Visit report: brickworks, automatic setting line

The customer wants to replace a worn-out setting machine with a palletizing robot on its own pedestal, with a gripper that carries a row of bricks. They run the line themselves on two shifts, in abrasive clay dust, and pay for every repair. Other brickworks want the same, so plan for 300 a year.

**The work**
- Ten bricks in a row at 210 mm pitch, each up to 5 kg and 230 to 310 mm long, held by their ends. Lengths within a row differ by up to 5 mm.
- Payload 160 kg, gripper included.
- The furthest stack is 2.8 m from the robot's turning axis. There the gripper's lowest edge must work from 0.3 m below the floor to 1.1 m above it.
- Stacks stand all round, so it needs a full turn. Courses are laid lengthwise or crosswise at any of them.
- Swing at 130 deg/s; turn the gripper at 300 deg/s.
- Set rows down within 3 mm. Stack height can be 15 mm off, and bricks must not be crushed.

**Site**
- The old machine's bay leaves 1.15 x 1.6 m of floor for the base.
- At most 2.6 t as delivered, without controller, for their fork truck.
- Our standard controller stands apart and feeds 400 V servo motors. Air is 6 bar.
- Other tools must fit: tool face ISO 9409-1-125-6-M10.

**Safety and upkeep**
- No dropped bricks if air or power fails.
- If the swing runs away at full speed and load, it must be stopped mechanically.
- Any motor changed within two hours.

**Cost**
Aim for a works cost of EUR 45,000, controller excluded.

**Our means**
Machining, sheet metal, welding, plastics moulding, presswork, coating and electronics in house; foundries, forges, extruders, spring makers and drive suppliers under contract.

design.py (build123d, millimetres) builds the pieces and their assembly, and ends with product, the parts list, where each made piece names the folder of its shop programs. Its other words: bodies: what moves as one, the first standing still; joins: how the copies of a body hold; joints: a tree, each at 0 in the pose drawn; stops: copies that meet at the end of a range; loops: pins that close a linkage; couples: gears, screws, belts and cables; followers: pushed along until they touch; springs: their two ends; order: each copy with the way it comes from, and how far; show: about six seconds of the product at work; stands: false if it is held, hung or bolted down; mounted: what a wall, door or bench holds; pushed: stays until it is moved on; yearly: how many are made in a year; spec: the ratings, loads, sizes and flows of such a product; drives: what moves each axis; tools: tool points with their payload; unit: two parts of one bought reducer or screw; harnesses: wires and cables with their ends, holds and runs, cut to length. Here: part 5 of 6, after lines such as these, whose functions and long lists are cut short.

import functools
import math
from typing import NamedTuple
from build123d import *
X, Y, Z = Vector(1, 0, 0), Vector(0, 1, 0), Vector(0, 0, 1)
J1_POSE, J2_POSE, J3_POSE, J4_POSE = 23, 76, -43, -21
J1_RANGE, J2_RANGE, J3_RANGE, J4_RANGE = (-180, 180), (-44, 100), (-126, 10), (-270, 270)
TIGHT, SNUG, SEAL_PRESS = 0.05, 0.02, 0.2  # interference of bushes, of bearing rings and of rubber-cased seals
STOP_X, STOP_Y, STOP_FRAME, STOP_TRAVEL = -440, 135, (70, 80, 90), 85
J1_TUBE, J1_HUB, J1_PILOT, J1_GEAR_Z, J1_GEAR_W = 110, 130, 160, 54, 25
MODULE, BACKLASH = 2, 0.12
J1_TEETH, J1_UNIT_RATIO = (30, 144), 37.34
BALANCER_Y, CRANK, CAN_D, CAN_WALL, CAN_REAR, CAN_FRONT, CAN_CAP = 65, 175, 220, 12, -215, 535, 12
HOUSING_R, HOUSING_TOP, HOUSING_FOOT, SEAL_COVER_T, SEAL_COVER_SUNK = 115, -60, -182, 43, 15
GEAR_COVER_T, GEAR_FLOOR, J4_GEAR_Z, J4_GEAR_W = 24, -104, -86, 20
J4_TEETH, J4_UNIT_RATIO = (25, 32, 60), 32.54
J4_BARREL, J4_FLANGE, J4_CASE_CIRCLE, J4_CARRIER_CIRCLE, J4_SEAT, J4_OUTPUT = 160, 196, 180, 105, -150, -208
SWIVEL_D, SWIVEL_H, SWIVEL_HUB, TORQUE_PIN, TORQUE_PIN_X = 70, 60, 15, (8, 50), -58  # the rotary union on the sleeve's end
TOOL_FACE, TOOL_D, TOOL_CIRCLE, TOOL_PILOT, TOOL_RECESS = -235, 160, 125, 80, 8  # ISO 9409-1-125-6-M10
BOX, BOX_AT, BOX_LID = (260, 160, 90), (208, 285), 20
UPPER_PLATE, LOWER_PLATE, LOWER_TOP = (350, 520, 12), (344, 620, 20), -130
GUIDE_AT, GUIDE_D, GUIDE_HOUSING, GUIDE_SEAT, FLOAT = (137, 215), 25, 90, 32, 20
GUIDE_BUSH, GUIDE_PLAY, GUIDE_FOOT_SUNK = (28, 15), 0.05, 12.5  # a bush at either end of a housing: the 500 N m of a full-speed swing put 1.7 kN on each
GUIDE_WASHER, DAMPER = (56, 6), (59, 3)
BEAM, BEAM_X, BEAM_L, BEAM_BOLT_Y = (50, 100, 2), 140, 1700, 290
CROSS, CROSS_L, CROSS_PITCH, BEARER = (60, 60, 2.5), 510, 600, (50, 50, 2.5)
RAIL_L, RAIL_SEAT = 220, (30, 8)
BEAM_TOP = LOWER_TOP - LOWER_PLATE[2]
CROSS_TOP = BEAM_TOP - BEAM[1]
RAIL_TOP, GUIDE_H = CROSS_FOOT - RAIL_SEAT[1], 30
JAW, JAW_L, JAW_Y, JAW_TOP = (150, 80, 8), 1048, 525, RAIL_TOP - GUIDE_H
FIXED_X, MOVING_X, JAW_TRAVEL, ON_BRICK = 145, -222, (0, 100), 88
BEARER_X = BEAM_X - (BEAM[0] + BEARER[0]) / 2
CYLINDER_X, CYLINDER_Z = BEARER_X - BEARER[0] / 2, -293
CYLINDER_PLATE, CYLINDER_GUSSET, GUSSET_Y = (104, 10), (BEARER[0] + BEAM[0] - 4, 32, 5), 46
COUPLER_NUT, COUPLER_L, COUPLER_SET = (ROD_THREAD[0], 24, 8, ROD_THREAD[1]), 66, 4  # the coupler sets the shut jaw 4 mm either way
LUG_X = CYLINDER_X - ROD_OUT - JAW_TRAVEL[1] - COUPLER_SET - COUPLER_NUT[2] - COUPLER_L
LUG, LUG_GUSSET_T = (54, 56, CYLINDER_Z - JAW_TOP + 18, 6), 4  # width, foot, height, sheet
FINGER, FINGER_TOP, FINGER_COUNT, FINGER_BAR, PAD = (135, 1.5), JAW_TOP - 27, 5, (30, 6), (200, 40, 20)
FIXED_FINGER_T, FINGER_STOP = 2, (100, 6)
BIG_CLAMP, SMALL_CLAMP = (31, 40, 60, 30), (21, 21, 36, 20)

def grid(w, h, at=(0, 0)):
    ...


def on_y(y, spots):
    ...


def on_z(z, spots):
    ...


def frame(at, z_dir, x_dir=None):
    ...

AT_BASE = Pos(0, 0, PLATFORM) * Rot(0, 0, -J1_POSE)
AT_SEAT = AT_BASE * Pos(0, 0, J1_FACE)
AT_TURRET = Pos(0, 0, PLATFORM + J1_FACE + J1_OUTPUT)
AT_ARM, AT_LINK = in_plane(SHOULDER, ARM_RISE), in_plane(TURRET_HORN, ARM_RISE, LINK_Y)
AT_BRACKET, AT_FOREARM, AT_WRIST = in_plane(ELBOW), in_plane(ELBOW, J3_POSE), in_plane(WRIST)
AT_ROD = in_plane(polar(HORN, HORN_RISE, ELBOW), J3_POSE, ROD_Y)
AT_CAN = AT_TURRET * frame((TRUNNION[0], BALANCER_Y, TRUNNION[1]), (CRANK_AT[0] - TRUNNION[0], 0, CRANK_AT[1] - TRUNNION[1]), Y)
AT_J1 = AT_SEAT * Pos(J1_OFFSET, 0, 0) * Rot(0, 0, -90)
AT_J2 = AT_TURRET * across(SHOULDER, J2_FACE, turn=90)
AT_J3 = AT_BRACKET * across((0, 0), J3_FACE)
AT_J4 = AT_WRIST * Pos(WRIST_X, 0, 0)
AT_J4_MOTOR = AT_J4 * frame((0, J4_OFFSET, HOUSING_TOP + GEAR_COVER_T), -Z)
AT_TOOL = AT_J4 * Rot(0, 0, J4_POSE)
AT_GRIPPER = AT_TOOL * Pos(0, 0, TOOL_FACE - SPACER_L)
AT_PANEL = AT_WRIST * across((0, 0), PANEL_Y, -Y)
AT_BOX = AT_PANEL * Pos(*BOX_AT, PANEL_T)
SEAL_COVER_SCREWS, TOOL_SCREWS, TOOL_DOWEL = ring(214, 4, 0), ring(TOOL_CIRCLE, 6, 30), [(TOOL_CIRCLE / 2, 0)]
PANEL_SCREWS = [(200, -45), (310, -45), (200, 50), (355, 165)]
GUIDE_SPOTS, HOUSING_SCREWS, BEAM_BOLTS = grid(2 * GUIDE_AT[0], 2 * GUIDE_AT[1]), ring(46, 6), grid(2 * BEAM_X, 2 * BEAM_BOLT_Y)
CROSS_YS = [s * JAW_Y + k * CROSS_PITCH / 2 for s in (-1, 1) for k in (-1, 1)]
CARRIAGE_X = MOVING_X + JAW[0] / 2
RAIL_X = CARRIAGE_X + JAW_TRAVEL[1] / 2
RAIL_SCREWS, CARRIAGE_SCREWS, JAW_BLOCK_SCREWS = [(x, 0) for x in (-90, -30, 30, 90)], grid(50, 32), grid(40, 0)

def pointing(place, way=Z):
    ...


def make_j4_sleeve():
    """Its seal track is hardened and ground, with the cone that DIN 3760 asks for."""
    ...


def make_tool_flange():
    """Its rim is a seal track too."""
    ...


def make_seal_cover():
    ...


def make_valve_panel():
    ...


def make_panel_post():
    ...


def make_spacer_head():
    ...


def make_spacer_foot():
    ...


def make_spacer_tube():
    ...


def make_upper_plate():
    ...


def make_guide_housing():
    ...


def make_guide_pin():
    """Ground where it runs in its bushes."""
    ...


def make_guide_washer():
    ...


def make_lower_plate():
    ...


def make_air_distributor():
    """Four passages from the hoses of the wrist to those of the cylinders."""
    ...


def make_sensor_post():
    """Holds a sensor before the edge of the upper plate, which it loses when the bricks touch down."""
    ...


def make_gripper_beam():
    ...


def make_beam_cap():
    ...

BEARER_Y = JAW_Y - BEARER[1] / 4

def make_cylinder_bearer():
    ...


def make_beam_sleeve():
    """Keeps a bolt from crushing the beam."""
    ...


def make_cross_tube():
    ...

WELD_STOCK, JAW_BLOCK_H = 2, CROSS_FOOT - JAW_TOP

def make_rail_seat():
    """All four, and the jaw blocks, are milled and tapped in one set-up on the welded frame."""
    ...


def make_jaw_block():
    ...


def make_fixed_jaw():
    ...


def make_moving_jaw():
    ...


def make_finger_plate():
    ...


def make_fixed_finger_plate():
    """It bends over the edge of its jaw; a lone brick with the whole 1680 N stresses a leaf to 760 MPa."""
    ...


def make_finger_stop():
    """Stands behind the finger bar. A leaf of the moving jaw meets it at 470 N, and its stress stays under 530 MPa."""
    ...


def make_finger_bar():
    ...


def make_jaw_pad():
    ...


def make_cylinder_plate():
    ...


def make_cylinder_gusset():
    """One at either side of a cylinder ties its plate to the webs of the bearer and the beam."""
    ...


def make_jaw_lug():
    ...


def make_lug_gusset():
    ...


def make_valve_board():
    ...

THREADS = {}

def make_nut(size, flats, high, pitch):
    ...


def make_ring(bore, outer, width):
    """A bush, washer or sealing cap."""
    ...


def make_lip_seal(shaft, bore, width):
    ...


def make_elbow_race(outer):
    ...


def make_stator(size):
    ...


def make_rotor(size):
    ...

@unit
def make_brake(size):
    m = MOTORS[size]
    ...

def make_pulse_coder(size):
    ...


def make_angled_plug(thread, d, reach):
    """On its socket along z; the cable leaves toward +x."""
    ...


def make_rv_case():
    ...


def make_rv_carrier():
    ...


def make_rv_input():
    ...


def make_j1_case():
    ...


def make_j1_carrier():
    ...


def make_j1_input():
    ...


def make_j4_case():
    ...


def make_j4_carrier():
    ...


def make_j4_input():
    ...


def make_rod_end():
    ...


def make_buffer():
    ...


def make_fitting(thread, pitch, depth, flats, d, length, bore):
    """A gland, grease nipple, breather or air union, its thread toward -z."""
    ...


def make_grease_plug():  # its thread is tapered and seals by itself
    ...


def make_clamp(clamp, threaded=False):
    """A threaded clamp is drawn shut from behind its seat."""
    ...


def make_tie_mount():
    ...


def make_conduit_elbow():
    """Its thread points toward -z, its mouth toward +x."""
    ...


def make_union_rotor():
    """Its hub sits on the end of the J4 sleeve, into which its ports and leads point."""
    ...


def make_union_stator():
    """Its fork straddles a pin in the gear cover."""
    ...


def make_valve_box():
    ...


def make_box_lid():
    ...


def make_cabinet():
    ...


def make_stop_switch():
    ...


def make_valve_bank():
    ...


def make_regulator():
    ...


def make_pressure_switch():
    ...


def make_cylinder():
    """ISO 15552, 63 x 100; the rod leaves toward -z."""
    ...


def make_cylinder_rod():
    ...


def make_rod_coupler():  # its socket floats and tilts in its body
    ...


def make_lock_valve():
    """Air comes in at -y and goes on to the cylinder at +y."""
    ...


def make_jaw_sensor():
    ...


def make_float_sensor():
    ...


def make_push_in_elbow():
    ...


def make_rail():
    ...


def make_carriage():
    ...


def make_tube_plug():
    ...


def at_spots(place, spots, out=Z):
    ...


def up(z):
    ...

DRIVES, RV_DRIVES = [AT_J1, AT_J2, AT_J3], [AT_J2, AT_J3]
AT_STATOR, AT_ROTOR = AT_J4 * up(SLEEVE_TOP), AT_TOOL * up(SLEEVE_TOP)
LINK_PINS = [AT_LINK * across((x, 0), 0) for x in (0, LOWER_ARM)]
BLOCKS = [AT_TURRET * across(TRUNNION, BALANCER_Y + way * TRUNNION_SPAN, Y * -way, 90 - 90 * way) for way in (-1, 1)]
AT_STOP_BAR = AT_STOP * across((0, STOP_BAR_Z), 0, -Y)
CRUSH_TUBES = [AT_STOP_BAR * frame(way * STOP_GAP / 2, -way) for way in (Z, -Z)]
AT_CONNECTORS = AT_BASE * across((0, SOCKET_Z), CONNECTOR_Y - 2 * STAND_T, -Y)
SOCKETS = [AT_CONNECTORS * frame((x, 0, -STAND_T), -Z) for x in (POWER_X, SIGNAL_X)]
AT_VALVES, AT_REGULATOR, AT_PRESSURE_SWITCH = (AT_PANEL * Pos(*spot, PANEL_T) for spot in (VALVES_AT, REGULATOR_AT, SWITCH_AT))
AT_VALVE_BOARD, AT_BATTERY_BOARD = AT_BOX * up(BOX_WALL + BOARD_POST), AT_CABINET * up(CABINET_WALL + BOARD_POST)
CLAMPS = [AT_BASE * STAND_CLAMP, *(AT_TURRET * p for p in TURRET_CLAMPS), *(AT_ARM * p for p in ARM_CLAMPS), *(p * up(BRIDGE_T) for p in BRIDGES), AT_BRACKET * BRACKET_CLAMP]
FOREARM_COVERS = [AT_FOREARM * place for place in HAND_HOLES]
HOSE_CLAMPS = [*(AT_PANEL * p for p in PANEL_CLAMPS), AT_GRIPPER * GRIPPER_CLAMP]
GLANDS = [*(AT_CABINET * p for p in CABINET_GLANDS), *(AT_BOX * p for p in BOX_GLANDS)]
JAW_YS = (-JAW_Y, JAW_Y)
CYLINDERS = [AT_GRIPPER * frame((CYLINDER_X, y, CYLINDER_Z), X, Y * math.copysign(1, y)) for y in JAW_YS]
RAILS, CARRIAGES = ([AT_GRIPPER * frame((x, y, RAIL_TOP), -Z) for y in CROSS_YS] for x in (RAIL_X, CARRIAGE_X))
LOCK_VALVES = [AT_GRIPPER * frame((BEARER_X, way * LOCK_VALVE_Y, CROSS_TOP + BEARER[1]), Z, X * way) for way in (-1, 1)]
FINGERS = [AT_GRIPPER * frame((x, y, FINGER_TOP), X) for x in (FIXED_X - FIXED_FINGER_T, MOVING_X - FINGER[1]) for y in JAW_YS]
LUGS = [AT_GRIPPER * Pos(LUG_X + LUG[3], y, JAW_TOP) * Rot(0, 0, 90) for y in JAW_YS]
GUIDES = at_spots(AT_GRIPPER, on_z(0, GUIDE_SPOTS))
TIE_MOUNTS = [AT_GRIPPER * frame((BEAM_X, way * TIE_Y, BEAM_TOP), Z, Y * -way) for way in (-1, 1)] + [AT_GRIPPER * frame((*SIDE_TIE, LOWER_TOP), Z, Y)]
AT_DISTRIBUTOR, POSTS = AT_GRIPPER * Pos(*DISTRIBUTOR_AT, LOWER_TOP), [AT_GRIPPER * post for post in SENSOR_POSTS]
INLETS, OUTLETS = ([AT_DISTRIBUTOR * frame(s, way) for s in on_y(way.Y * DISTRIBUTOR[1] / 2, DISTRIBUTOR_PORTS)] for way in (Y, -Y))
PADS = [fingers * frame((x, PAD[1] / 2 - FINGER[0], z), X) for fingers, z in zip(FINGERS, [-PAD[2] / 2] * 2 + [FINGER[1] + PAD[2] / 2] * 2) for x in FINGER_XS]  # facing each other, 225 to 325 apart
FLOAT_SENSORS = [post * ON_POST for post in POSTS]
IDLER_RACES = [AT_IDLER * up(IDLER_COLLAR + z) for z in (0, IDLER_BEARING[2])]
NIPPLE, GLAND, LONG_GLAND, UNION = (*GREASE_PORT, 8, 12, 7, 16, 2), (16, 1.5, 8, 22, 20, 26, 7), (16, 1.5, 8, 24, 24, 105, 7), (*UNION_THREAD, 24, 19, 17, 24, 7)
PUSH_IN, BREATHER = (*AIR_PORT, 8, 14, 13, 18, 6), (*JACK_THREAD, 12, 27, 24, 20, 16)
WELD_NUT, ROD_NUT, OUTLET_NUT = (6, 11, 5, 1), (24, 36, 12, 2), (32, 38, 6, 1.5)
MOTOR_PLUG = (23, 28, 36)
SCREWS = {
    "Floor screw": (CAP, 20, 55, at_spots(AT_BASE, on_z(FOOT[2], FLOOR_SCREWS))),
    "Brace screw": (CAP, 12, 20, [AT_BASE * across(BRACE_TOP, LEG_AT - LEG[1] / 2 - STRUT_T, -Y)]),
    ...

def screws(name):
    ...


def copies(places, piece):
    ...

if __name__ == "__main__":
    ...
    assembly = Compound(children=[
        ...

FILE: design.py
        AT_J4 * up(HOUSING_FOOT - SEAL_COVER_T) * make_seal_cover(),  # Seal cover-1
        AT_J4 * up(HOUSING_FOOT - SEAL_COVER_T + 2) * make_lip_seal(TOOL_D, 180, 10),  # Flange seal-1
        AT_TOOL * make_tool_flange(),  # Tool flange-1
        AT_TOOL * make_j4_sleeve(),  # J4 sleeve-1
        AT_ROTOR * make_union_rotor(),  # Rotary union rotor-1
        AT_STATOR * make_union_stator(),  # Rotary union stator-1
        AT_J4 * Pos(TORQUE_PIN_X, 0, HOUSING_TOP + GEAR_COVER_T - 16) * make_ring(0, *TORQUE_PIN),  # Torque pin-1
        AT_TOOL * Pos(*TOOL_DOWEL[0], TOOL_FACE - 10) * make_ring(0, 10, 20),  # Tool dowel-1
        *copies(at_spots(AT_PANEL, on_z(0, PANEL_SCREWS), -Z), make_panel_post()),  # Panel post
        AT_PANEL * make_valve_panel(),  # Valve panel-1

        AT_BOX * make_valve_box(),  # Valve box-1
        AT_BOX * up(BOX[2] - BOX_LID) * make_box_lid(),  # Box lid-1
        AT_VALVE_BOARD * make_valve_board(),  # Valve board-1
        *copies(GLANDS[:5], make_fitting(*GLAND)),  # Gland
        *copies(GLANDS[5:], make_fitting(*LONG_GLAND)),  # Long gland
        AT_VALVES * make_valve_bank(),  # Valve bank-1
        AT_REGULATOR * make_regulator(),  # Regulator-1
        AT_PRESSURE_SWITCH * make_pressure_switch(),  # Pressure switch-1
        *copies(HOSE_CLAMPS, make_clamp(SMALL_CLAMP)),  # Hose clamp
        AT_TOOL * frame((0, 0, TOOL_FACE), -Z) * make_spacer_head(),  # Spacer head-1
        AT_GRIPPER * make_spacer_tube(),  # Spacer tube-1
        AT_GRIPPER * make_spacer_foot(),  # Spacer foot-1
        AT_GRIPPER * up(-UPPER_PLATE[2]) * make_upper_plate(),  # Upper plate-1
        *copies(GUIDES, make_guide_housing()),  # Guide housing
        *copies([guide * up(z) for guide in GUIDES for z in (-GUIDE_BUSH[1] - 1, 1 - GUIDE_HOUSING)], make_ring(GUIDE_D, GUIDE_BUSH[0] + TIGHT, GUIDE_BUSH[1])),  # Guide bush
        *copies(GUIDES, make_guide_pin()),  # Guide pin
        *copies(GUIDES, make_ring(GUIDE_D - 0.5, *DAMPER)),  # Damping washer
        *copies([guide * up(DAMPER[1]) for guide in GUIDES], make_guide_washer()),  # Guide washer
        AT_GRIPPER * up(BEAM_TOP) * make_lower_plate(),  # Lower plate-1
        *copies(at_spots(AT_GRIPPER, on_y(0, grid(2 * BEAM_X, 0, (0, BEAM_TOP - BEAM[1] / 2))), -Y), make_gripper_beam()),  # Gripper beam
        *copies([AT_GRIPPER * frame((BEAM_X, way * BEAM_L / 2, BEAM_TOP - BEAM[1] / 2), Y * way) for way in (-1, 1)], make_beam_cap()),  # Beam cap
        *copies([AT_GRIPPER * frame((BEARER_X, way * BEARER_Y, CROSS_TOP + BEARER[1] / 2), Y * way, X * -way) for way in (-1, 1)], make_cylinder_bearer()),  # Cylinder bearer
        *copies(at_spots(AT_GRIPPER, on_z(CROSS_TOP, BEAM_BOLTS)), make_beam_sleeve()),  # Beam sleeve
        *copies(at_spots(AT_GRIPPER, on_z(CROSS_TOP, BEAM_BOLTS), -Z), make_nut(10, 16, 8.4, 1.5)),  # Beam nut
        *copies(at_spots(AT_GRIPPER, [(0, y, CROSS_TOP - CROSS[1] / 2) for y in CROSS_YS], X), make_cross_tube()),  # Cross tube
        *copies([AT_GRIPPER * frame((way * CROSS_L / 2, y, CROSS_TOP - CROSS[1] / 2), X * way) for way in (-1, 1) for y in CROSS_YS], make_tube_plug()),  # Tube plug
        *copies(at_spots(AT_GRIPPER, [(FIXED_X + JAW[0] / 2, y, JAW_TOP + JAW_BLOCK_H / 2) for y in CROSS_YS], -Y), make_jaw_block()),  # Jaw block
        *copies(at_spots(AT_GRIPPER, [(RAIL_X, y, RAIL_TOP + RAIL_SEAT[1] / 2) for y in CROSS_YS], X), make_rail_seat()),  # Rail seat
        *copies(RAILS, make_rail()),  # Rail
        *copies(CARRIAGES, make_carriage()),  # Carriage
        *copies([AT_GRIPPER * frame((FIXED_X, y, JAW_TOP), -Y, -Z) for y in JAW_YS], make_fixed_jaw()),  # Fixed jaw
        *copies([AT_GRIPPER * frame((MOVING_X, y, JAW_TOP), -Y, -Z) for y in JAW_YS], make_moving_jaw()),  # Moving jaw
        *copies(FINGERS[:2], make_fixed_finger_plate()),  # Fixed finger plate
        *copies(FINGERS[2:], make_finger_plate()),  # Finger plate
        *copies([fingers * up(-FINGER_BAR[1] - FINGER_STOP[1]) for fingers in FINGERS[2:]], make_finger_stop()),  # Finger stop
        *copies([fingers * frame((0, -FINGER_BAR[0] / 2, -FINGER_BAR[1] / 2), X) for fingers in FINGERS], make_finger_bar()),  # Finger bar
        *copies(PADS, make_jaw_pad()),  # Jaw pad
        *copies([cylinder * up(-CYLINDER_PLATE[1]) * Rot(0, 0, a) for cylinder, a in zip(CYLINDERS, (180, 0))], make_cylinder_plate()),  # Cylinder plate
        *copies(at_spots(AT_GRIPPER, [(CYLINDER_X, y + way * GUSSET_Y - CYLINDER_GUSSET[2] / 2, CROSS_TOP) for y in JAW_YS for way in (-1, 1)], Y), make_cylinder_gusset()),  # Cylinder gusset
        *copies(CYLINDERS, make_cylinder()),  # Cylinder
        *copies(CYLINDERS, make_cylinder_rod()),  # Cylinder rod
        *copies([cylinder * up(LUG_X - CYLINDER_X) for cylinder in CYLINDERS], make_rod_coupler()),  # Rod coupler
        *copies([cylinder * up(LUG_X + COUPLER_L - CYLINDER_X) for cylinder in CYLINDERS], make_nut(*COUPLER_NUT)),  # Coupler nut
        *copies(LOCK_VALVES, make_lock_valve()),  # Lock valve
        *copies(CYLINDERS, make_jaw_sensor()),  # Jaw sensor
        *copies(LUGS, make_jaw_lug()),  # Jaw lug
        *copies([lug * frame((x, 1.5 * LUG[3], LUG[3] / 2), -X, -Y) for lug in LUGS for x in (-LUG[0] / 2, LUG[0] / 2 + LUG_GUSSET_T)], make_lug_gusset()),  # Lug gusset
        *copies(TIE_MOUNTS, make_tie_mount()),  # Tie mount
        AT_DISTRIBUTOR * make_air_distributor(),  # Air distributor-1
        *copies(INLETS, make_fitting(*PUSH_IN)),  # Push-in fitting
        *copies(OUTLETS, make_push_in_elbow()),  # Push-in elbow
        *copies(POSTS, make_sensor_post()),  # Sensor post
        *copies(FLOAT_SENSORS, make_float_sensor()),  # Float sensor
        *screws("Floor screw"),  # Floor screw
        *screws("Brace screw"),  # Brace screw
        *screws("Stop bar screw"),  # Stop bar screw
        *screws("Stand screw"),  # Stand screw
        *screws("Socket screw"),  # Socket screw
        *screws("Earth screw"),  # Earth screw
        *screws("Arm earth screw"),  # Arm earth screw
        *screws("Cabinet screw"),  # Cabinet screw
        *screws("Board screw"),  # Board screw
        *screws("Seat screw"),  # Seat screw
        *screws("J1 case screw"),  # J1 case screw
        *screws("J1 gear screw"),  # J1 gear screw
        *screws("J1 pinion screw"),  # J1 pinion screw
        *screws("J1 carrier screw"),  # J1 carrier screw
        *screws("Tube screw"),  # Tube screw
        *screws("Motor screw"),  # Motor screw
        *screws("Guard plate screw"),  # Guard plate screw
        *screws("Guard screw"),  # Guard screw
        *screws("Hood screw"),  # Hood screw
        *screws("Nose screw"),  # Nose screw
        *screws("Case screw"),  # Case screw
        *screws("Carrier screw"),  # Carrier screw
        *screws("Draw screw"),  # Draw screw
        *screws("Turret cover screw"),  # Turret cover screw
        *screws("Outlet screw"),  # Outlet screw
        *screws("Block screw"),  # Block screw
        *screws("Piston screw"),  # Piston screw
        *screws("Balancer lid screw"),  # Balancer lid screw
        *screws("Crank pin screw"),  # Crank pin screw
        *screws("Hub cover screw"),  # Hub cover screw
        *screws("Elbow cover screw"),  # Elbow cover screw
        *screws("Elbow outer screw"),  # Elbow outer screw
        *screws("Elbow inner screw"),  # Elbow inner screw
        *screws("Forearm cover screw"),  # Forearm cover screw
        *screws("Link cap screw"),  # Link cap screw
        *screws("Link end screw"),  # Link end screw
        *screws("Rod pin screw"),  # Rod pin screw
        *screws("Rod end screw"),  # Rod end screw
        *screws("Wrist pin screw"),  # Wrist pin screw
        *screws("J4 case screw"),  # J4 case screw
        *screws("J4 gear screw"),  # J4 gear screw
        *screws("J4 pinion screw"),  # J4 pinion screw
        *screws("J4 motor screw"),  # J4 motor screw
        *screws("Gear cover screw"),  # Gear cover screw
        *screws("Seal cover screw"),  # Seal cover screw
        *screws("Flange screw"),  # Flange screw
        *screws("Union screw"),  # Union screw
        *screws("Tool screw"),  # Tool screw
        *screws("Spacer screw"),  # Spacer screw
        *screws("Panel screw"),  # Panel screw
        *screws("Box screw"),  # Box screw
        *screws("Lid screw"),  # Lid screw
        *screws("Valve screw"),  # Valve screw
        *screws("Regulator screw"),  # Regulator screw
        *screws("Bridge screw"),  # Bridge screw
        *screws("Clamp screw"),  # Clamp screw
        *screws("Hose clamp screw"),  # Hose clamp screw
        *screws("Forearm clamp screw"),  # Forearm clamp screw
        *screws("Housing screw"),  # Housing screw
        *screws("Guide top screw"),  # Guide top screw
        *screws("Guide foot screw"),  # Guide foot screw
        *screws("Beam bolt"),  # Beam bolt
        *screws("Tie mount screw"),  # Tie mount screw
        *screws("Distributor screw"),  # Distributor screw
        *screws("Post screw"),  # Post screw
        *screws("Sensor screw"),  # Sensor screw
        *screws("Rail screw"),  # Rail screw
        *screws("Carriage screw"),  # Carriage screw
        *screws("Jaw screw"),  # Jaw screw
        *screws("Finger screw"),  # Finger screw
        *screws("Finger stop screw"),  # Finger stop screw
        *screws("Lock valve screw"),  # Lock valve screw
        *screws("Cylinder screw"),  # Cylinder screw
        *screws("Lug screw"),  # Lug screw
        *screws("Cylinder rod screw"),  # Cylinder rod screw
    ])


# ---------------------------------------------------------------- parts list
IRON, CAST_ALU, ALU, PROFILE_ALU, RUBBER = "ductile iron", "aluminium A356", "aluminium 6061-T6", "aluminium 6063-T6", "rubber NR"
STEEL, TOUGH_STEEL, GEAR_STEEL, SHAFT_STEEL, BEARING_STEEL = "mild steel S235", "alloy steel 42CrMo4", "case-hardening steel 16MnCr5", "hardened shaft steel", "bearing steel 100Cr6"
CARBON_STEEL, ACETAL = "steel C45", "acetal (POM)"
YELLOW, DARK, LIGHT, BLACK, RED, BLACKENED = "#e6d232 paint", "#43474a paint", "#b9c0ba paint", "#242122 paint", "#c8282a plastic", "blackened steel"

MADE = {
    (IRON, YELLOW): ["Turret", "Lower arm", "Rear link", "Elbow bracket", "Forearm", "Front rod"],
    (IRON, DARK): ["J1 seat", "Stop slider"],
    (CAST_ALU, YELLOW): ["Wrist body", "Elbow cover"],
    (ALU, YELLOW): ["Gear cover", "Seal cover", "Valve panel"],
    (ALU, DARK): ["Upper plate", "Guide housing"],
    (ALU, "aluminium"): ["Lower plate", "Finger stop", "Air distributor"],
    (PROFILE_ALU, "aluminium"): ["Fixed jaw", "Moving jaw", "Finger bar"],
    (STEEL, LIGHT): ["Floor plate", "Cabinet strut"],
    (STEEL, DARK): [
        "Skid", "Foot", "Leg", "Leg cap", "Fork channel", "Deck beam", "Deck", "Seat pad", "Brace", "Stop frame", "Crush tube", "Crush disc", "Clamp stand", "Connector plate",
        "Gripper beam", "Beam cap", "Beam sleeve", "Cross tube", "Rail seat", "Jaw block", "Cylinder bearer", "Cylinder plate", "Cylinder gusset", "Jaw lug", "Lug gusset",
    ],
    (STEEL, BLACK): ["Guard plate", "Guard", "Guard side", "Guard hood", "Short guard hood", "Spacer head", "Spacer tube", "Spacer foot", "Sensor post"],
    (STEEL, YELLOW): ["Turret cover", "Outlet plate", "Hub cover", "Forearm cover", "Trunnion block", "Balancer tube", "Balancer head", "Balancer lid", "Trunnion", "Panel post"],
    (CARBON_STEEL, BLACKENED): ["J1 cable tube", "J4 sleeve"],
    (STEEL, BLACKENED): ["Piston", "Outer seat ring", "Middle seat ring", "Large end washer", "Small end washer", "Guide washer", "Clamp bridge", "Idler spacer", "Crank spacer"],
    ("spring steel", "zinc steel"): ["Finger plate", "Fixed finger plate"],
    (TOUGH_STEEL, YELLOW): ["Rod pin"],
    (TOUGH_STEEL, BLACKENED): ["Link pin", "Link sleeve", "Wrist pin", "Crank pin", "Idler shaft", "Tool flange", "Guide pin"],
    (SHAFT_STEEL, "steel"): ["Piston rod", "Stop bar"],
    (ACETAL, "white plastic"): ["Middle spring guide", "Inner spring guide"],
    ("spring steel", BLACK): ["Balancer spring", "Middle spring", "Inner spring"],
    (RUBBER, "black rubber"): ["Jaw pad"],
    ("FR4", "green plastic"): ["Battery board", "Valve board"],
}
LARGE_SERVO = "AC servo motor 400 V 5 kW, 4000 rpm, 32 N m at stall on 21 A, 75 N m peak, with thermal protector, 24 V brake and absolute pulse coder"
SMALL_SERVO = "AC servo motor 400 V 2 kW, 4500 rpm, 12 N m at stall on 9 A, 30 N m peak, with thermal protector, 24 V brake and absolute pulse coder"
J1_REDUCER, RV_REDUCER, J4_REDUCER = "hollow cycloidal reducer 4900 N m, 37.34:1", "cycloidal reducer 4900 N m, 171:1, main bearings for 11000 N m of tilt", "hollow cycloidal reducer 490 N m, 32.54:1"
ELBOW_RING, AIR_CYLINDER, LINEAR_GUIDE, ROD_END_NAME = "crossed roller bearing 210 x 380 x 40 with mounting holes, sealed", "air cylinder ISO 15552 63 x 100, 10 bar, rod M16 x 1.5, 24 V magnetic sensor with M8 plug", "linear guide size 20 with long carriage, 220 long", "rod end ISO 12240-4, 25 x M24 x 2, lined with PTFE fabric, sealed"
WALL_CABINET, CAST_BOX = "steel wall enclosure 300 x 300 x 200, IP66", "die-cast enclosure 260 x 160 x 90, IP66"
CONDUIT_FITTING = "swept conduit elbow M32 x 1.5 with grip, for 23 mm conduit"
ROTARY_UNION = "rotary union with slip ring: four air passages for 10 bar, push-in for 8 mm hose; twelve gold rings for 24 V 2 A, with four leads of three cores at either side"


def bought(name, part, grams, material=STEEL, finish="steel", **more):
    return {"bought": name, "material": material, "finish": finish, "grams": grams, "threads": THREADS.get(id(part), []), **more}


def bearing(piece, name, grams):
    return {f"{piece} {ring}": bought(name, None, grams / 2, BEARING_STEEL) for ring in ("outer", "inner")}


def ground_gear(kind, teeth, grams):
    """The reducers' maker sells the gears of their input stages; they mesh at up to 12 m/s"""
    return bought(f"{kind}, module {MODULE}, {teeth} teeth, case-hardened to 60 HRC, flanks ground to ISO 1328 grade 5, bore and faces ground", None, grams, GEAR_STEEL)


def seal(name, grams):
    return bought(name, None, grams, "rubber NBR", "black rubber")


def pieces():
    return {
        **{name: {"folder": name.lower().replace(" ", "_"), "material": material, "finish": finish} for (material, finish), names in MADE.items() for name in names},
        **{name: {"bought": f"{standard} M{size}x{length}", "finish": BLACKENED} for name, (standard, size, length, _) in SCREWS.items()},
        "Motor stator": bought(LARGE_SERVO, make_stator("large"), 19000, finish=BLACK),
        "Motor rotor": bought(LARGE_SERVO, make_rotor("large"), 10000),
        "Motor brake": bought(LARGE_SERVO, None, 5000, finish=BLACK),
        "Pulse coder": bought(LARGE_SERVO, make_pulse_coder("large"), 900, "PBT-GF30", RED),
        "J4 motor stator": bought(SMALL_SERVO, make_stator("small"), 5600, finish=BLACK),
        "J4 motor rotor": bought(SMALL_SERVO, make_rotor("small"), 2600),
        "J4 motor brake": bought(SMALL_SERVO, None, 1800, finish=BLACK),
        "J4 pulse coder": bought(SMALL_SERVO, make_pulse_coder("small"), 500, "PBT-GF30", RED),
        "Motor key": bought("parallel key DIN 6885 B 10 x 8 x 50", None, 31, "steel C45"),
        "J4 motor key": bought("parallel key DIN 6885 B 8 x 7 x 28", None, 12, "steel C45"),
        "J1 reducer case": bought(J1_REDUCER, make_j1_case(), 50000, TOUGH_STEEL, BLACKENED),
        "J1 reducer carrier": bought(J1_REDUCER, make_j1_carrier(), 84000, TOUGH_STEEL),
        "J1 reducer input": bought(J1_REDUCER, make_j1_input(), 4500, GEAR_STEEL),
        "Reducer case": bought(RV_REDUCER, make_rv_case(), 20000, TOUGH_STEEL, YELLOW),
        "Reducer carrier": bought(RV_REDUCER, make_rv_carrier(), 39000, TOUGH_STEEL),
        "Reducer input": bought(RV_REDUCER, make_rv_input(), 1200, GEAR_STEEL),
        "J4 reducer case": bought(J4_REDUCER, make_j4_case(), 5500, TOUGH_STEEL),
        "J4 reducer carrier": bought(J4_REDUCER, make_j4_carrier(), 8000, TOUGH_STEEL),
        "J4 reducer input": bought(J4_REDUCER, make_j4_input(), 1100, GEAR_STEEL),
        "J1 pinion": ground_gear("input spur gear with keyway", J1_TEETH[0], 760),
        "J1 centre gear": ground_gear("centre spur gear", J1_TEETH[1], 10060),
        "J4 pinion": ground_gear("input spur gear with keyway", J4_TEETH[0], 380),
        "J4 idler": ground_gear("idler spur gear", J4_TEETH[1], 370),
        "J4 centre gear": ground_gear("centre spur gear", J4_TEETH[2], 1130),
        "Elbow bearing outer": bought(ELBOW_RING, make_elbow_race(True), 12000, BEARING_STEEL),
        "Elbow bearing inner": bought(ELBOW_RING, None, 11000, BEARING_STEEL),
        **bearing("J1 gear bearing", "ball bearing 61826 C3, 130 x 165 x 18", 900),
        **bearing("J4 gear bearing", "ball bearing 61814 C3, 70 x 90 x 10", 140),
        **bearing("Idler bearing", "ball bearing 6002 C4, 15 x 32 x 9", 30),
        **bearing("Link bearing", "sealed cylindrical roller bearing NNF 5007, 35 x 62 x 36", 450),
        **bearing("Rod bearing", "ball bearing 6005-2RS, 25 x 47 x 12", 80),
        **bearing("Wrist bearing", "sealed spherical roller bearing BS2-2210-2RS, 50 x 90 x 28, greased for life", 700),
        **bearing("Trunnion bearing", "sealed spherical roller bearing BS2-2206-2RS, 30 x 62 x 25, greased for life", 340),
        "Wrist circlip": bought("circlip DIN 472 90 x 3", None, 31, "spring steel", BLACKENED, flexible=True),
        "Link circlip": bought("circlip DIN 472 62 x 2", None, 12, "spring steel", BLACKENED, flexible=True),
        "Rod circlip": bought("circlip DIN 472 47 x 1.75", None, 7, "spring steel", BLACKENED, flexible=True),
        "J1 tube seal": seal("radial shaft seal DIN 3760 110 x 150 x 13", 130),
        "Sleeve seal": seal("radial shaft seal DIN 3760 56 x 80 x 8", 30),
        "Flange seal": seal("radial shaft seal DIN 3760 160 x 180 x 10", 70),
        "Motor O-ring": seal("O-ring 118 x 3", 3),
        "Case O-ring": seal("O-ring 300 x 2.5", 6),
        "Carrier O-ring": seal("O-ring 118 x 3", 3),
        "J1 case O-ring": seal("O-ring 445 x 3", 12),
        "J4 case O-ring": seal("O-ring 163 x 2", 2),
        "J4 carrier O-ring": seal("O-ring 70 x 2", 0.9),
        "Flange O-ring": seal("O-ring 125 x 2", 1.5),
        "Grease way O-ring": seal("O-ring 14 x 2", 0.2),
        "Sealing cap": seal("sealing cap 100 x 10", 80),
        "Buffer": bought("end-stop buffer 50 x 20 of solid polyurethane, 92 Shore A, for 80 kN, on a steel plate with M10 stud", make_buffer(), 95, "TPU", "black rubber"),
        "Stop ring": bought("rubber buffer ring 60 x 15 for a 35 mm bar", None, 30, RUBBER, "black rubber"),
        "Rod end": bought(ROD_END_NAME, make_rod_end(), 480),
        "Rod end ball": bought(ROD_END_NAME, None, 90, BEARING_STEEL),
        "Guide band": bought("guide band of bronze-filled PTFE, 9.7 x 1.5, cut for a 197 bore", None, 27, "PTFE", "brown plastic", flexible=True),
        "Rod wiper": seal("rod wiper 35 x 45 x 7", 10),
        "Breather": bought("breather filter M24 x 1.5", make_fitting(*BREATHER), 65, "brass C360", "nickel"),
        "Rod bush": bought("wrapped bronze bush lined with PTFE, 35 x 39 x 50", None, 95, "phosphor bronze", "bronze"),
        "Guide bush": bought("wrapped bronze bush lined with PTFE, 25 x 28 x 15", None, 15, "phosphor bronze", "bronze"),
        "Damping washer": bought("polyurethane damping washer 59 x 3 for a 25 mm pillar, 90 Shore A", None, 8, "TPU", "#5f9a9a plastic"),
        "Coupler nut": bought("thin nut ISO 8675 M16 x 1.5", make_nut(*COUPLER_NUT), 19, finish="zinc steel"),
        "Rod end nut": bought("thin nut ISO 8675 M24 x 2", make_nut(*ROD_NUT), 62, finish="zinc steel"),
        "Weld nut": bought("weld nut DIN 929 M6", make_nut(*WELD_NUT), 3),
        "Grease plug": bought("taper screw plug DIN 906 M12 x 1.5", make_grease_plug(), 7, finish="zinc steel"),
        "Earth lock washer": bought("serrated lock washer DIN 6798 6.4", None, 0.5, "spring steel", "zinc steel"),
        "Tool dowel": {"bought": "ISO2338 10x20"},
        "Beam nut": {"bought": "ISO4032 M10"},
        "Grease nipple": bought("grease nipple DIN 71412 M10 x 1", make_fitting(*NIPPLE), 10, finish="zinc steel"),
        "Cabinet": bought(WALL_CABINET, make_cabinet(), 4800, finish=LIGHT),
        "Cabinet door": bought(WALL_CABINET, None, 1700, finish=LIGHT),
        "Valve box": bought(CAST_BOX, make_valve_box(), 1300, "aluminium A380", LIGHT),
        "Box lid": bought(CAST_BOX, None, 650, "aluminium A380", LIGHT),
        "Stop switch": bought("rotary stop switch 22 mm, two positive-break contacts, 24 V 3 A", make_stop_switch(), 70, "PA6", "black plastic"),
        "Switch nut": bought("ring nut M22 x 1", make_nut(22, 27, 5, 1), 2, "PA6", "black plastic"),
        "Base socket": bought("heavy-duty connector 16B, bulkhead housing with back shell and entry for 14 cables, earthed frame with four modules of 3 x 40 A for 1.5 to 6 mm2, 690 V", None, 420, "aluminium A380", "grey paint"),
        "Signal socket": bought("heavy-duty connector 16B, bulkhead housing with back shell and entry for 14 cables, 72 x 10 A, 250 V", None, 380, "aluminium A380", "grey paint"),
        "Air union": bought("bulkhead union M16 x 1, push-in for 8 mm hose at both ends, 10 bar", make_fitting(*UNION), 45, "brass C360", "nickel"),
        "Conduit elbow": bought(CONDUIT_FITTING, make_conduit_elbow(), 58, "PA6", "black plastic"),
        "Outlet nut": bought("lock nut M32 x 1.5", make_nut(*OUTLET_NUT), 20, "brass C360", "nickel"),
        "Conduit grip": bought(CONDUIT_FITTING, None, 24, "PA6", "black plastic"),
        "Rotary union rotor": bought(ROTARY_UNION, make_union_rotor(), 400, ALU, "aluminium"),
        "Rotary union stator": bought(ROTARY_UNION, None, 400, ALU, "aluminium"),
        "Torque pin": {"bought": "ISO2338 8x50"},
        "Motor plug": bought("angled plug M23, 630 V 30 A", make_angled_plug(*MOTOR_PLUG), 130, "zinc", "#8c7b66 paint"),
        "Gland": bought("cable gland M16", make_fitting(*GLAND), 10, "PA6", "grey plastic"),
        "Long gland": bought("cable gland M16 with bend guard and two-hole insert", make_fitting(*LONG_GLAND), 40, "PA6", "grey plastic"),
        "Cable clamp": bought("block clamp DIN 3015 with rubber insert, 30 mm", None, 120, "PP", "black plastic"),
        "Hose clamp": bought("block clamp DIN 3015 with rubber insert, 20 mm", None, 30, "PP", "black plastic"),
        "Forearm clamp": bought("block clamp DIN 3015 with rubber insert and threaded steel plate, 20 mm", make_clamp(SMALL_CLAMP, True), 55, "PP", "black plastic"),
        "Push-in fitting": bought("push-in fitting G1/8 for 8 mm hose, 10 bar", make_fitting(*PUSH_IN), 18, "brass C360", "nickel"),
        "Push-in elbow": bought("swivel push-in elbow G1/8 for 8 mm hose, 10 bar", make_push_in_elbow(), 35, "brass C360", "nickel"),
        "Float sensor": bought("factor-1 inductive proximity sensor 40 x 26 x 12, 5 mm on aluminium as on steel, 24 V PNP, with M8 plug", None, 20, "PBT-GF30", "black plastic"),
        "Tie mount": bought("screw mount for cable ties", None, 2, "PA6", "black plastic"),
        "Valve bank": bought("manifold with four 3/2 solenoid valves, 24 V 2 W, the second and fourth normally open", None, 1100, ALU, "aluminium"),
        "Regulator": bought("filter regulator G1/4 with gauge, 10 bar", None, 320, "aluminium A380", "dark grey paint"),
        "Pressure switch": bought("pressure switch 1 to 10 bar, 24 V 0.1 A", None, 260, "aluminium A380", "aluminium"),
        "Cylinder": bought(AIR_CYLINDER, make_cylinder(), 1400, PROFILE_ALU, "aluminium"),
        "Cylinder rod": bought(AIR_CYLINDER, make_cylinder_rod(), 900, finish="chrome"),
        "Jaw sensor": bought(AIR_CYLINDER, None, 5, "PA6", "black plastic"),
        "Rod coupler": bought("floating rod coupler M16 x 1.5 to M12, 1.5 mm and 5 degrees", make_rod_coupler(), 370, finish="zinc steel"),
        "Lock valve": bought("double pilot-operated check valve with bleed screws, push-in for 8 mm hose, 10 bar", None, 420, ALU, "aluminium"),
        "Rail": bought(LINEAR_GUIDE, None, 490, BEARING_STEEL),
        "Carriage": bought(LINEAR_GUIDE, make_carriage(), 400, BEARING_STEEL),
        "Tube plug": bought("ribbed tube plug 60 x 60", None, 25, "LDPE", "black plastic"),
    }


# ---------------------------------------------------------------- bodies and joints
def one(*names, k=1):
    return [f"{name}-{k}" for name in names]


def some(name, first, last=None):
    """Copies first to last, or the first so many."""
    return [f"{name}-{k}" for k in (range(first, last + 1) if last else range(1, first + 1))]


def lot(name, k=1, of=1):
    """The k-th of so many equal lots of a kind of screw."""
    count = len(SCREWS[name][3]) // of
    return some(name, (k - 1) * count + 1, k * count)


def lots(*names, k=1, of=1):
    return [copy for name in names for copy in lot(name, k, of)]


def clamps(*numbers, name="Cable clamp", screw="Clamp screw"):
    return [copy for k in numbers for copy in (f"{name}-{k}", *some(screw, 2 * k - 1, 2 * k))]


def hose_clamps(*numbers):
    return clamps(*numbers, name="Hose clamp", screw="Hose clamp screw")


HOODS = {1: "Short guard hood-1", 2: "Short guard hood-2", 3: "Guard hood-1"}


def weld_nuts(k):
    """Lots 1 to 3 are on the guard plates, 4 to 6 on the hoods."""
    return some("Weld nut", 4 * k - 3, 4 * k)


def guarded_motor(k):
    fixed = one("Motor stator", "Motor brake", "Pulse coder", "Motor O-ring", "Guard plate", "Guard", "Guard side", "Nose screw", "Grease nipple", k=k)
    return [*fixed, HOODS[k], *weld_nuts(k), *weld_nuts(k + 3), *some("Motor plug", 2 * k - 1, 2 * k), *lots("Motor screw", "Guard plate screw", "Guard screw", "Hood screw", k=k, of=3)]


def reducer_case(k):
    return [*one("Reducer case", "Case O-ring", "Link circlip", "Link bearing outer", k=k), *lot("Case screw", k, 2), *guarded_motor(k + 1)]


def reducer_carrier(k):
    return [*one("Reducer carrier", "Carrier O-ring", "Sealing cap", k=k), f"Grease plug-{k + 1}", *lot("Carrier screw", k, 2)]


def rod_pin(k):
    return [*one("Rod pin", "Small end washer", "Rod end screw", k=k), *lot("Rod pin screw", k, 2), *some("Rod bearing inner", 2 * k - 1, 2 * k)]


def pads(k):
    return some("Jaw pad", (k - 1) * FINGER_COUNT + 1, k * FINGER_COUNT)


FINGER_PLATES = some("Fixed finger plate", 2) + some("Finger plate", 2)


def fingers(k):
    """Jaws 1 and 2 are fixed, 3 and 4 move."""
    held_by = lot("Finger screw", k, 2) if k < 3 else [f"Finger stop-{k - 2}", *lot("Finger stop screw", k - 2, 2)]
    return [FINGER_PLATES[k - 1], f"Finger bar-{k}", *pads(k), *held_by]


def moving_jaw(k):
    drive = [*one("Jaw lug", "Cylinder rod", "Rod coupler", "Coupler nut", "Cylinder rod screw", k=k), *some("Lug gusset", 2 * k - 1, 2 * k)]
    return [f"Moving jaw-{k}", *drive, *some("Carriage", 2 * k - 1, 2 * k), *lots("Carriage screw", "Lug screw", k=k, of=2), *fingers(k + 2)]


COILS = one("Balancer spring", "Middle spring", "Inner spring")
BODIES = {
    "base": ["Floor plate-1"],
    "J1 stop": [*one("Stop slider", "Stop bar"), *some("Stop ring", 2), *some("Crush tube", 2), *some("Crush disc", 4), *lot("Stop bar screw")],
    "J1 rotor": [*one("Motor rotor", "Motor key", "J1 pinion", "J1 pinion screw"), "Large end washer-3"],
    "J1 input": [*one("J1 reducer input", "J1 centre gear", "J1 gear bearing inner"), *lot("J1 gear screw")],
    "turret": [
        *one("Turret", "J1 reducer carrier", "J1 cable tube", "Turret cover", "Outlet plate", "Conduit elbow", "Outlet nut", "Conduit grip", "Grease plug", "Grease way O-ring"), *some("Buffer", 2),
        "Carrier O-ring-3", "Earth screw-2", "Earth lock washer-2", *some("Earth lock washer", 4, 7), *some("Trunnion block", 2), *some("Trunnion bearing outer", 2), *reducer_case(1), *clamps(2, 3),
        *lots("Tube screw", "J1 carrier screw", "Turret cover screw", "Outlet screw", "Block screw"),
    ],
    "J2 rotor": [*one("Motor rotor", "Motor key", k=2), *one("Reducer input", "Draw screw")],
    "lower arm": [
        *one("Lower arm", "Hub cover", "Elbow cover", "Elbow bearing outer", "Rod end ball", "Crank pin"), *some("Crank spacer", 2), *reducer_carrier(1), *clamps(4, 5),
        *lots("Hub cover screw", "Elbow cover screw", "Elbow outer screw", "Crank pin screw"),
    ],
    "balancer": [
        *one("Balancer tube", "Balancer head", "Balancer lid", "Breather", "Rod bush", "Rod wiper", "Middle spring guide", "Inner spring guide", "Outer seat ring", "Middle seat ring"),
        *COILS, *some("Trunnion", 2), *some("Trunnion bearing inner", 2), *lot("Balancer lid screw"),
    ],
    "piston": one("Piston", "Guide band", "Piston rod", "Rod end", "Rod end nut", "Piston screw"),
    "rear link": [
        "Rear link-1", *some("Link pin", 2), *some("Link sleeve", 2), *some("Large end washer", 2), *some("Link bearing inner", 2), *some("Clamp bridge", 2), *clamps(6, 7),
        *lots("Link cap screw", "Link end screw", "Bridge screw"),
    ],
    "elbow bracket": ["Elbow bracket-1", *some("Buffer", 3, 4), *reducer_case(2), *rod_pin(1), *clamps(8)],
    "J3 rotor": [*one("Motor rotor", "Motor key", k=3), *one("Reducer input", "Draw screw", k=2)],
    "forearm": [
        *one("Forearm", "Elbow bearing inner"), *reducer_carrier(2), *some("Wrist bearing outer", 2), *some("Wrist circlip", 2), *some("Forearm cover", 3), *some("Forearm clamp", 3),
        *lots("Elbow inner screw", "Forearm cover screw", "Forearm clamp screw"),
    ],
    "front rod": ["Front rod-1", *some("Rod bearing outer", 4), *some("Rod circlip", 2)],
    "wrist": [
        *one("Wrist body", "J4 reducer case", "J4 case O-ring", "Idler shaft", "Idler spacer", "Gear cover", "J4 gear bearing outer", "Sleeve seal", "J4 motor stator", "J4 motor brake", "J4 pulse coder"),
        *one("Seal cover", "Flange seal", "Rotary union stator", "Torque pin", "Valve panel", "Valve box", "Box lid", "Valve board", "Valve bank", "Regulator", "Pressure switch"),
        *one("Motor O-ring", "Grease nipple", "Grease plug", k=4), *some("Motor plug", 7, 8), *some("Wrist pin", 2), *some("Wrist bearing inner", 2), *some("Idler bearing inner", 2),
        *some("Panel post", 4), *some("Gland", 3, 5), *some("Long gland", 2), *rod_pin(2), *hose_clamps(1, 2),
        *lots("Wrist pin screw", "J4 case screw", "J4 motor screw", "Gear cover screw", "Seal cover screw", "Panel screw", "Box screw", "Lid screw", "Valve screw", "Regulator screw"),
        *lot("Board screw", 2, 2),
    ],
    "J4 rotor": [*one("J4 motor rotor", "J4 motor key", "J4 pinion", "J4 pinion screw"), "Small end washer-3"],
    "J4 idler": ["J4 idler-1", *some("Idler bearing outer", 2)],
    "J4 input": [*one("J4 reducer input", "J4 centre gear", "J4 gear bearing inner"), *lot("J4 gear screw")],
    "flange": [
        *one("Tool flange", "J4 reducer carrier", "J4 carrier O-ring", "Flange O-ring", "J4 sleeve", "Rotary union rotor", "Tool dowel", "Spacer head", "Spacer tube", "Spacer foot", "Upper plate"), *some("Guide housing", 4), *some("Guide bush", 8),
        *lots("Flange screw", "Tool screw", "Spacer screw", "Housing screw", "Union screw"),
    ],
    "gripper": [
        "Lower plate-1", *(copy for name in ("Guide pin", "Guide washer", "Damping washer", "Cylinder gusset", "Beam nut", "Beam sleeve", "Cross tube", "Jaw block", "Rail seat", "Rail") for copy in some(name, 4)), *some("Tube plug", 8),
        *(copy for name in ("Gripper beam", "Beam cap", "Fixed jaw", "Cylinder bearer", "Cylinder plate", "Cylinder", "Lock valve", "Jaw sensor", "Sensor post", "Float sensor") for copy in some(name, 2)), *fingers(1), *fingers(2), *hose_clamps(3),
        "Air distributor-1", *some("Push-in fitting", 4), *some("Push-in elbow", 4), *some("Tie mount", 3), *lots("Distributor screw", "Post screw", "Sensor screw"),
        *lots("Guide top screw", "Guide foot screw", "Beam bolt", "Tie mount screw", "Rail screw", "Jaw screw", "Cylinder screw", "Lock valve screw"),
    ],
    "near jaw": moving_jaw(1),
    "far jaw": moving_jaw(2),
}


def joined(how, firsts, seconds):
    """Pairs the two lists in turn; a shorter second list is spread evenly over the first."""
    return [[a, seconds[k * len(seconds) // len(firsts)], how] for k, a in enumerate(firsts)]


JOINS = [
    *joined("weld", some("Foot", 4), some("Skid", 2)),
    *joined("weld", some("Leg", 4), some("Skid", 2)),
    *joined("weld", some("Leg", 4), some("Leg cap", 4)),
    *joined("weld", some("Leg cap", 4), some("Fork channel", 2) * 2),
    *joined("weld", [*some("Fork channel", 2), *some("Deck beam", 2), "Seat pad-1", "Stop frame-1"], ["Deck-1"]),
    *joined("weld", some("Deck beam", 2) * 2, some("Fork channel", 2)),
    *joined("weld", some("Crush disc", 4), some("Crush tube", 2)),
    *joined("weld", ["Brace-1", *some("Cabinet strut", 2)], ["Floor plate-1"]),
    *joined("weld", some("Guard side", 3), some("Guard", 3)),
    *joined("weld", some("Weld nut", 24), [*some("Guard plate", 3), *HOODS.values()]),
    *joined("weld", some("Beam sleeve", 4), some("Gripper beam", 2)),
    *joined("weld", [*some("Trunnion", 2), "Balancer head-1"], ["Balancer tube-1"]),
    *joined("weld", one("Spacer head", "Spacer foot"), ["Spacer tube-1"]),
    *joined("weld", some("Cross tube", 4) * 2, some("Gripper beam", 2)),
    *joined("weld", [*some("Beam cap", 2), *some("Cylinder bearer", 2)], ["Gripper beam-2"]),
    *joined("weld", some("Cross tube", 4), some("Cylinder bearer", 2)),
    *joined("weld", some("Cylinder plate", 2), some("Cylinder bearer", 2)),
    *(join for host in (some("Cylinder plate", 2), some("Cylinder bearer", 2), ["Gripper beam-2"]) for join in joined("weld", some("Cylinder gusset", 4), host)),
    *joined("weld", some("Lug gusset", 4), some("Jaw lug", 2)),
    *joined("weld", some("Rail seat", 4), some("Cross tube", 4)),
    *joined("weld", some("Jaw block", 4), some("Cross tube", 4)),
    *joined("glue", some("Jaw pad", len(PADS)), FINGER_PLATES),
    *joined("press", one("J1 tube seal"), ["J1 seat-1"]),
    *joined("press", one("J1 gear bearing inner", "J4 gear bearing inner"), one("J1 reducer input", "J4 reducer input")),
    *joined("press", some("Sealing cap", 2), one("Lower arm", "Forearm")),
    *joined("press", some("Trunnion bearing outer", 2), some("Trunnion block", 2)),
    *joined("press", some("Trunnion bearing inner", 2), some("Trunnion", 2)),
    *joined("press", one("Rod end ball", "Torque pin"), one("Crank pin", "Gear cover")),
    *joined("press", some("Stop ring", 2), ["Stop bar-1"]),
    *joined("press", some("Damping washer", 4), some("Guide pin", 4)),
    *joined("press", some("Link bearing outer", 2), one("Turret", "Elbow bracket")),
    *joined("press", some("Rod bearing outer", 4), ["Front rod-1"]),
    *joined("press", some("Wrist bearing outer", 2), ["Forearm-1"]),
    *joined("press", some("Wrist bearing inner", 2), some("Wrist pin", 2)),
    *joined("press", some("Idler bearing outer", 2), ["J4 idler-1"]),
    *joined("press", one("J4 gear bearing outer", "Sleeve seal"), ["Gear cover-1"]),
    *joined("press", one("J4 sleeve", "Tool dowel"), ["Tool flange-1"]),
    *joined("press", one("Rod bush", "Rod wiper"), ["Balancer head-1"]),
    *joined("press", one("Idler shaft", "Flange seal"), one("Wrist body", "Seal cover")),
    *joined("press", some("Guide bush", 8), some("Guide housing", 4)),
    *joined("press", some("Tube plug", 8), some("Cross tube", 4) * 2),
    *joined("snap", some("Link circlip", 2), one("Turret", "Elbow bracket")),
    *joined("snap", some("Rod circlip", 2), ["Front rod-1"]),
    *joined("snap", some("Wrist circlip", 2), ["Forearm-1"]),
    ["Guide band-1", "Piston-1", "snap"],
]


def xyz(place, *spot):
    return [round(c, 3) for c in (place * Pos(*spot) if spot else place).position]


def heading(place, way=Z):
    return [round(c, 6) for c in pointing(place, Vector(way).normalized())]

def joint(name, on, moves, place, axis=Z, kind="hinge", **more):
    return {"name": name, "type": kind, "on": on, "moves": moves, "at": xyz(place), "axis": heading(place, axis), **more}


def from_pose(ends, pose):
    return [end - pose for end in ends]


# The links' pivots and the balancer have no range of their own: they swing only as far as their loops let them
JOINTS = [
    joint("J1", "base", "turret", AT_TURRET, range=from_pose(J1_RANGE, J1_POSE)),
    joint("J1 stop", "base", "J1 stop", AT_STOP_BAR, kind="slide", range=[-STOP_TRAVEL, STOP_TRAVEL]),
    joint("J2", "turret", "lower arm", AT_ARM, Y, range=from_pose(J2_RANGE, J2_POSE), after={"J3": 30}),  # the controller raises the forearm before the arm leans right back
    joint("link foot", "turret", "rear link", LINK_PINS[0]),
    joint("link head", "rear link", "elbow bracket", LINK_PINS[1]),
    joint("J3", "elbow bracket", "forearm", AT_FOREARM, -Y, range=from_pose(J3_RANGE, J3_POSE)),
    joint("wrist pivot", "forearm", "wrist", AT_WRIST, Y),
    joint("rod head", "elbow bracket", "front rod", AT_ROD, Y),
    joint("J4", "wrist", "flange", AT_J4 * up(J4_SEAT), range=from_pose(J4_RANGE, J4_POSE)),
    joint("trunnion", "turret", "balancer", AT_CAN, X),
    joint("piston", "balancer", "piston", AT_CAN * up(CAN_FRONT), kind="slide"),
    joint("J1 input", "base", "J1 input", AT_SEAT * up(J1_GEAR_Z)),
    joint("J1 rotor", "base", "J1 rotor", AT_J1),
    joint("J2 rotor", "turret", "J2 rotor", AT_J2),
    joint("J3 rotor", "elbow bracket", "J3 rotor", AT_J3, -Z),
    joint("J4 input", "wrist", "J4 input", AT_J4 * up(J4_GEAR_Z)),
    joint("J4 idler", "wrist", "J4 idler", IDLER_RACES[1]),
    joint("J4 rotor", "wrist", "J4 rotor", AT_J4_MOTOR, -Z),
    joint("float", "flange", "gripper", GUIDES[0], kind="slide", range=[0, FLOAT], holds_by="load"),
    joint("near jaw", "gripper", "near jaw", CYLINDERS[0], kind="slide", range=list(JAW_TRAVEL)),
    joint("far jaw", "gripper", "far jaw", CYLINDERS[1], kind="slide", range=list(JAW_TRAVEL)),
]


# ---------------------------------------------------------------- order of assembly
def put(names, place=Location(), way=Z, travel=150):
    return {"put": [names] if isinstance(names, str) else names, "from": heading(place, way), "travel": travel}


def bring(name, place, *moves):
    return {"put": [name], "path": [[round(c, 3) for c in pointing(place, Vector(move))] for move in moves]}


def group(name, first, *steps):
    return {"group": name, "steps": [{"put": [first] if isinstance(first, str) else first}, *steps]}


def screw_in(name, k=1, of=1, side=None):
    """A step for each way by which the screws of a lot come; side gives the move that brings one in from the side."""
    _, _, length, places = SCREWS[name]
    paths = {}
    for copy in lot(name, k, of):
        place = places[int(copy.rsplit("-")[-1]) - 1]
        moves = [pointing(place) * (length + (50 if side else 10)), *([side(place)] if side else [])]
        paths.setdefault(tuple(tuple(round(c, 3) for c in move) for move in moves), []).append(copy)
    return [{"put": names, "path": [list(move) for move in path]} for path, names in paths.items()]


def round_about(centre):
    return lambda place: Vector(*tuple(place.position - centre.position)[:2]).normalized() * 900


def screw_rails(way):
    """The carriages stand at one end, which frees the screws at the other."""
    names = [copy for copy, (x, _) in zip(lot("Rail screw"), RAIL_SCREWS * len(RAILS)) if x * way < 0]
    return {**put(names, way=-Z), "aside": {copy: list(pointing(AT_GRIPPER, X * (RAIL_X - CARRIAGE_X + 60 * way))) for copy in some("Carriage", 4)}}


def put_bearing(name, k, place, way=Z, travel=80):
    return put(one(f"{name} outer", f"{name} inner", k=k), place, way, travel)


def put_clamps():
    """The first comes in between the pedestal's legs."""
    on_stand = [bring("Cable clamp-1", AT_BASE, (0, 60, 0), (-900, 0, 0)), *screw_in("Clamp screw", 1, len(CLAMPS), lambda place: pointing(AT_BASE, X * -900))]
    return on_stand + [step for k in range(2, len(CLAMPS) + 1) for step in (put(f"Cable clamp-{k}", CLAMPS[k - 1], travel=30), *screw_in("Clamp screw", k, len(CLAMPS)))]


def put_hose_clamp(k):
    return [put(f"Hose clamp-{k}", HOSE_CLAMPS[k - 1], travel=30), *screw_in("Hose clamp screw", k, len(HOSE_CLAMPS))]


def put_hand_hole(k):
    """The clamp hangs open on its screws while the harness is laid into it, and is drawn shut from outside."""
    place, name = FOREARM_COVERS[k - 1], f"hand hole {k}"
    return [group(name, f"Forearm cover-{k}", put(f"Forearm clamp-{k}", place, travel=30), *screw_in("Forearm clamp screw", k, 3)), put(f"@{name}", place, -Z), *screw_in("Forearm cover screw", k, 3)]


def put_link_bearing(k):
    pin = LINK_PINS[k - 1]
    return [put_bearing("Link bearing", k, pin), put(f"Link circlip-{k}", pin, travel=30)]


def put_link_pin(k):
    pin = LINK_PINS[k - 1]
    return [put(f"Link pin-{k}", pin, -Z), *screw_in("Link cap screw", k, 2), put(f"Link sleeve-{k}", pin, travel=60), put(f"Large end washer-{k}", pin, travel=30), *screw_in("Link end screw", k, 2)]


def put_trunnion_block(k):
    """The bearing is pressed into the block on the bench; a sleeve through the block's back then presses its inner ring onto the trunnion."""
    block, name = BLOCKS[k - 1], f"trunnion block {k}"
    return [group(name, f"Trunnion block-{k}", put_bearing("Trunnion bearing", k, block)), put(f"@{name}", block, -Z)]


def put_reducer(k):
    drive = RV_DRIVES[k - 1]
    name = f"J{k + 1} reducer"
    rings = put(f"Case O-ring-{k}", drive, -Z), put(f"Carrier O-ring-{k}", drive, travel=30)
    return [group(name, one("Reducer case", "Reducer carrier", "Reducer input", k=k), *rings), put(f"@{name}", drive, travel=250), *screw_in("Case screw", k, 2)]


def with_nuts(name, copy, nuts, drive):
    return group(name, copy, put(nuts[:2], drive, Y, 30), put(nuts[2:], drive, -Y, 30))


def put_motor(k, *on_shaft):
    drive, name, side = DRIVES[k - 1], f"J{k} motor", round_about(AT_J1) if k == 1 else None
    return [
        put(f"Grease nipple-{k}", drive, -Z, 30),
        with_nuts(f"guard plate {k}", f"Guard plate-{k}", weld_nuts(k), drive),
        put(f"@guard plate {k}", drive, -Z),
        *screw_in("Guard plate screw", k, 3, side),
        group(name, one("Motor stator", "Motor rotor", "Motor brake", "Pulse coder", k=k), put(f"Motor key-{k}", drive, X, 30), put(f"Motor O-ring-{k}", drive), *on_shaft),
        bring(f"@{name}", drive, (0, 0, -110), (130, 0, 0), (0, 900, 0)) if k == 1 else put(f"@{name}", drive, -Z, 200),
        *screw_in("Motor screw", k, 3, side),
        put(some("Motor plug", 2 * k - 1, 2 * k), drive, -X, 30),
    ]


def put_guard(k):
    drive, name = DRIVES[k - 1], f"J{k} guard"
    sides = group(name, f"Guard-{k}", put(f"Guard side-{k}", drive, Y, 30), *screw_in("Nose screw", k, 3))
    guard = put(f"@{name}", drive, -Z, 420) if k > 1 else bring(f"@{name}", drive, (0, 0, -40), (225, 0, 0), (0, 900, 0))
    tail = put(f"@hood {k}", drive, -Z, 420) if k > 1 else bring(f"@hood {k}", drive, (-60, 0, 0), (0, 600, 0))
    return [sides, guard, *screw_in("Guard screw", k, 3), with_nuts(f"hood {k}", HOODS[k], weld_nuts(k + 3), drive), tail, *screw_in("Hood screw", k, 3)]


def put_crush_tube(k):
    place, name = CRUSH_TUBES[k - 1], f"crush tube {k}"
    return [put(f"Stop ring-{k}", place, -Z, 200), group(name, f"Crush tube-{k}", put(f"Crush disc-{2 * k - 1}", place, -Z), put(f"Crush disc-{2 * k}", place)), put(f"@{name}", place, -Z)]


def put_fingers(k):
    place = FINGERS[k - 1]
    fasten = screw_in("Finger screw", k, 2) if k < 3 else [put(f"Finger stop-{k - 2}", place, -Z, 30), *screw_in("Finger stop screw", k - 2, 2)]
    return [put(FINGER_PLATES[k - 1], place, -Z, 30), put(f"Finger bar-{k}", place, -Z, 30), *fasten, put(pads(k), place, Z if k > 2 else -Z, 30)]


def put_jaws(k):
    return [
        put(one("Cylinder", "Cylinder rod", "Jaw sensor", k=k), CYLINDERS[k - 1], travel=400), *screw_in("Cylinder screw", k, 2),
        put(f"Coupler nut-{k}", CYLINDERS[k - 1], -Z, 40), put(f"Rod coupler-{k}", CYLINDERS[k - 1], -Z, 30), put(f"Lock valve-{k}"), *screw_in("Lock valve screw", k, 2),
        group(f"fixed jaw {k}", f"Fixed jaw-{k}", *put_fingers(k)), put(f"@fixed jaw {k}", way=-Z), *screw_in("Jaw screw", k, 2),
        group(f"jaw lug {k}", f"Jaw lug-{k}", put(some("Lug gusset", 2 * k - 1, 2 * k))),
        group(f"moving jaw {k}", f"Moving jaw-{k}", *put_fingers(k + 2), put(f"@jaw lug {k}"), *screw_in("Lug screw", k, 2)),
        put(f"@moving jaw {k}", way=-Z), *screw_in("Carriage screw", k, 2), *screw_in("Cylinder rod screw", k, 2),
    ]


ORDER = [
    {"put": ["Floor plate-1"]},
    put(one("Clamp stand", "Connector plate")), *screw_in("Stand screw"),
    put(one("Base socket", "Signal socket"), SOCKETS[0], travel=80), *screw_in("Socket screw"), put(one("Air union", "Earth lock washer"), AT_CONNECTORS, travel=50), *screw_in("Earth screw", 1, 3),
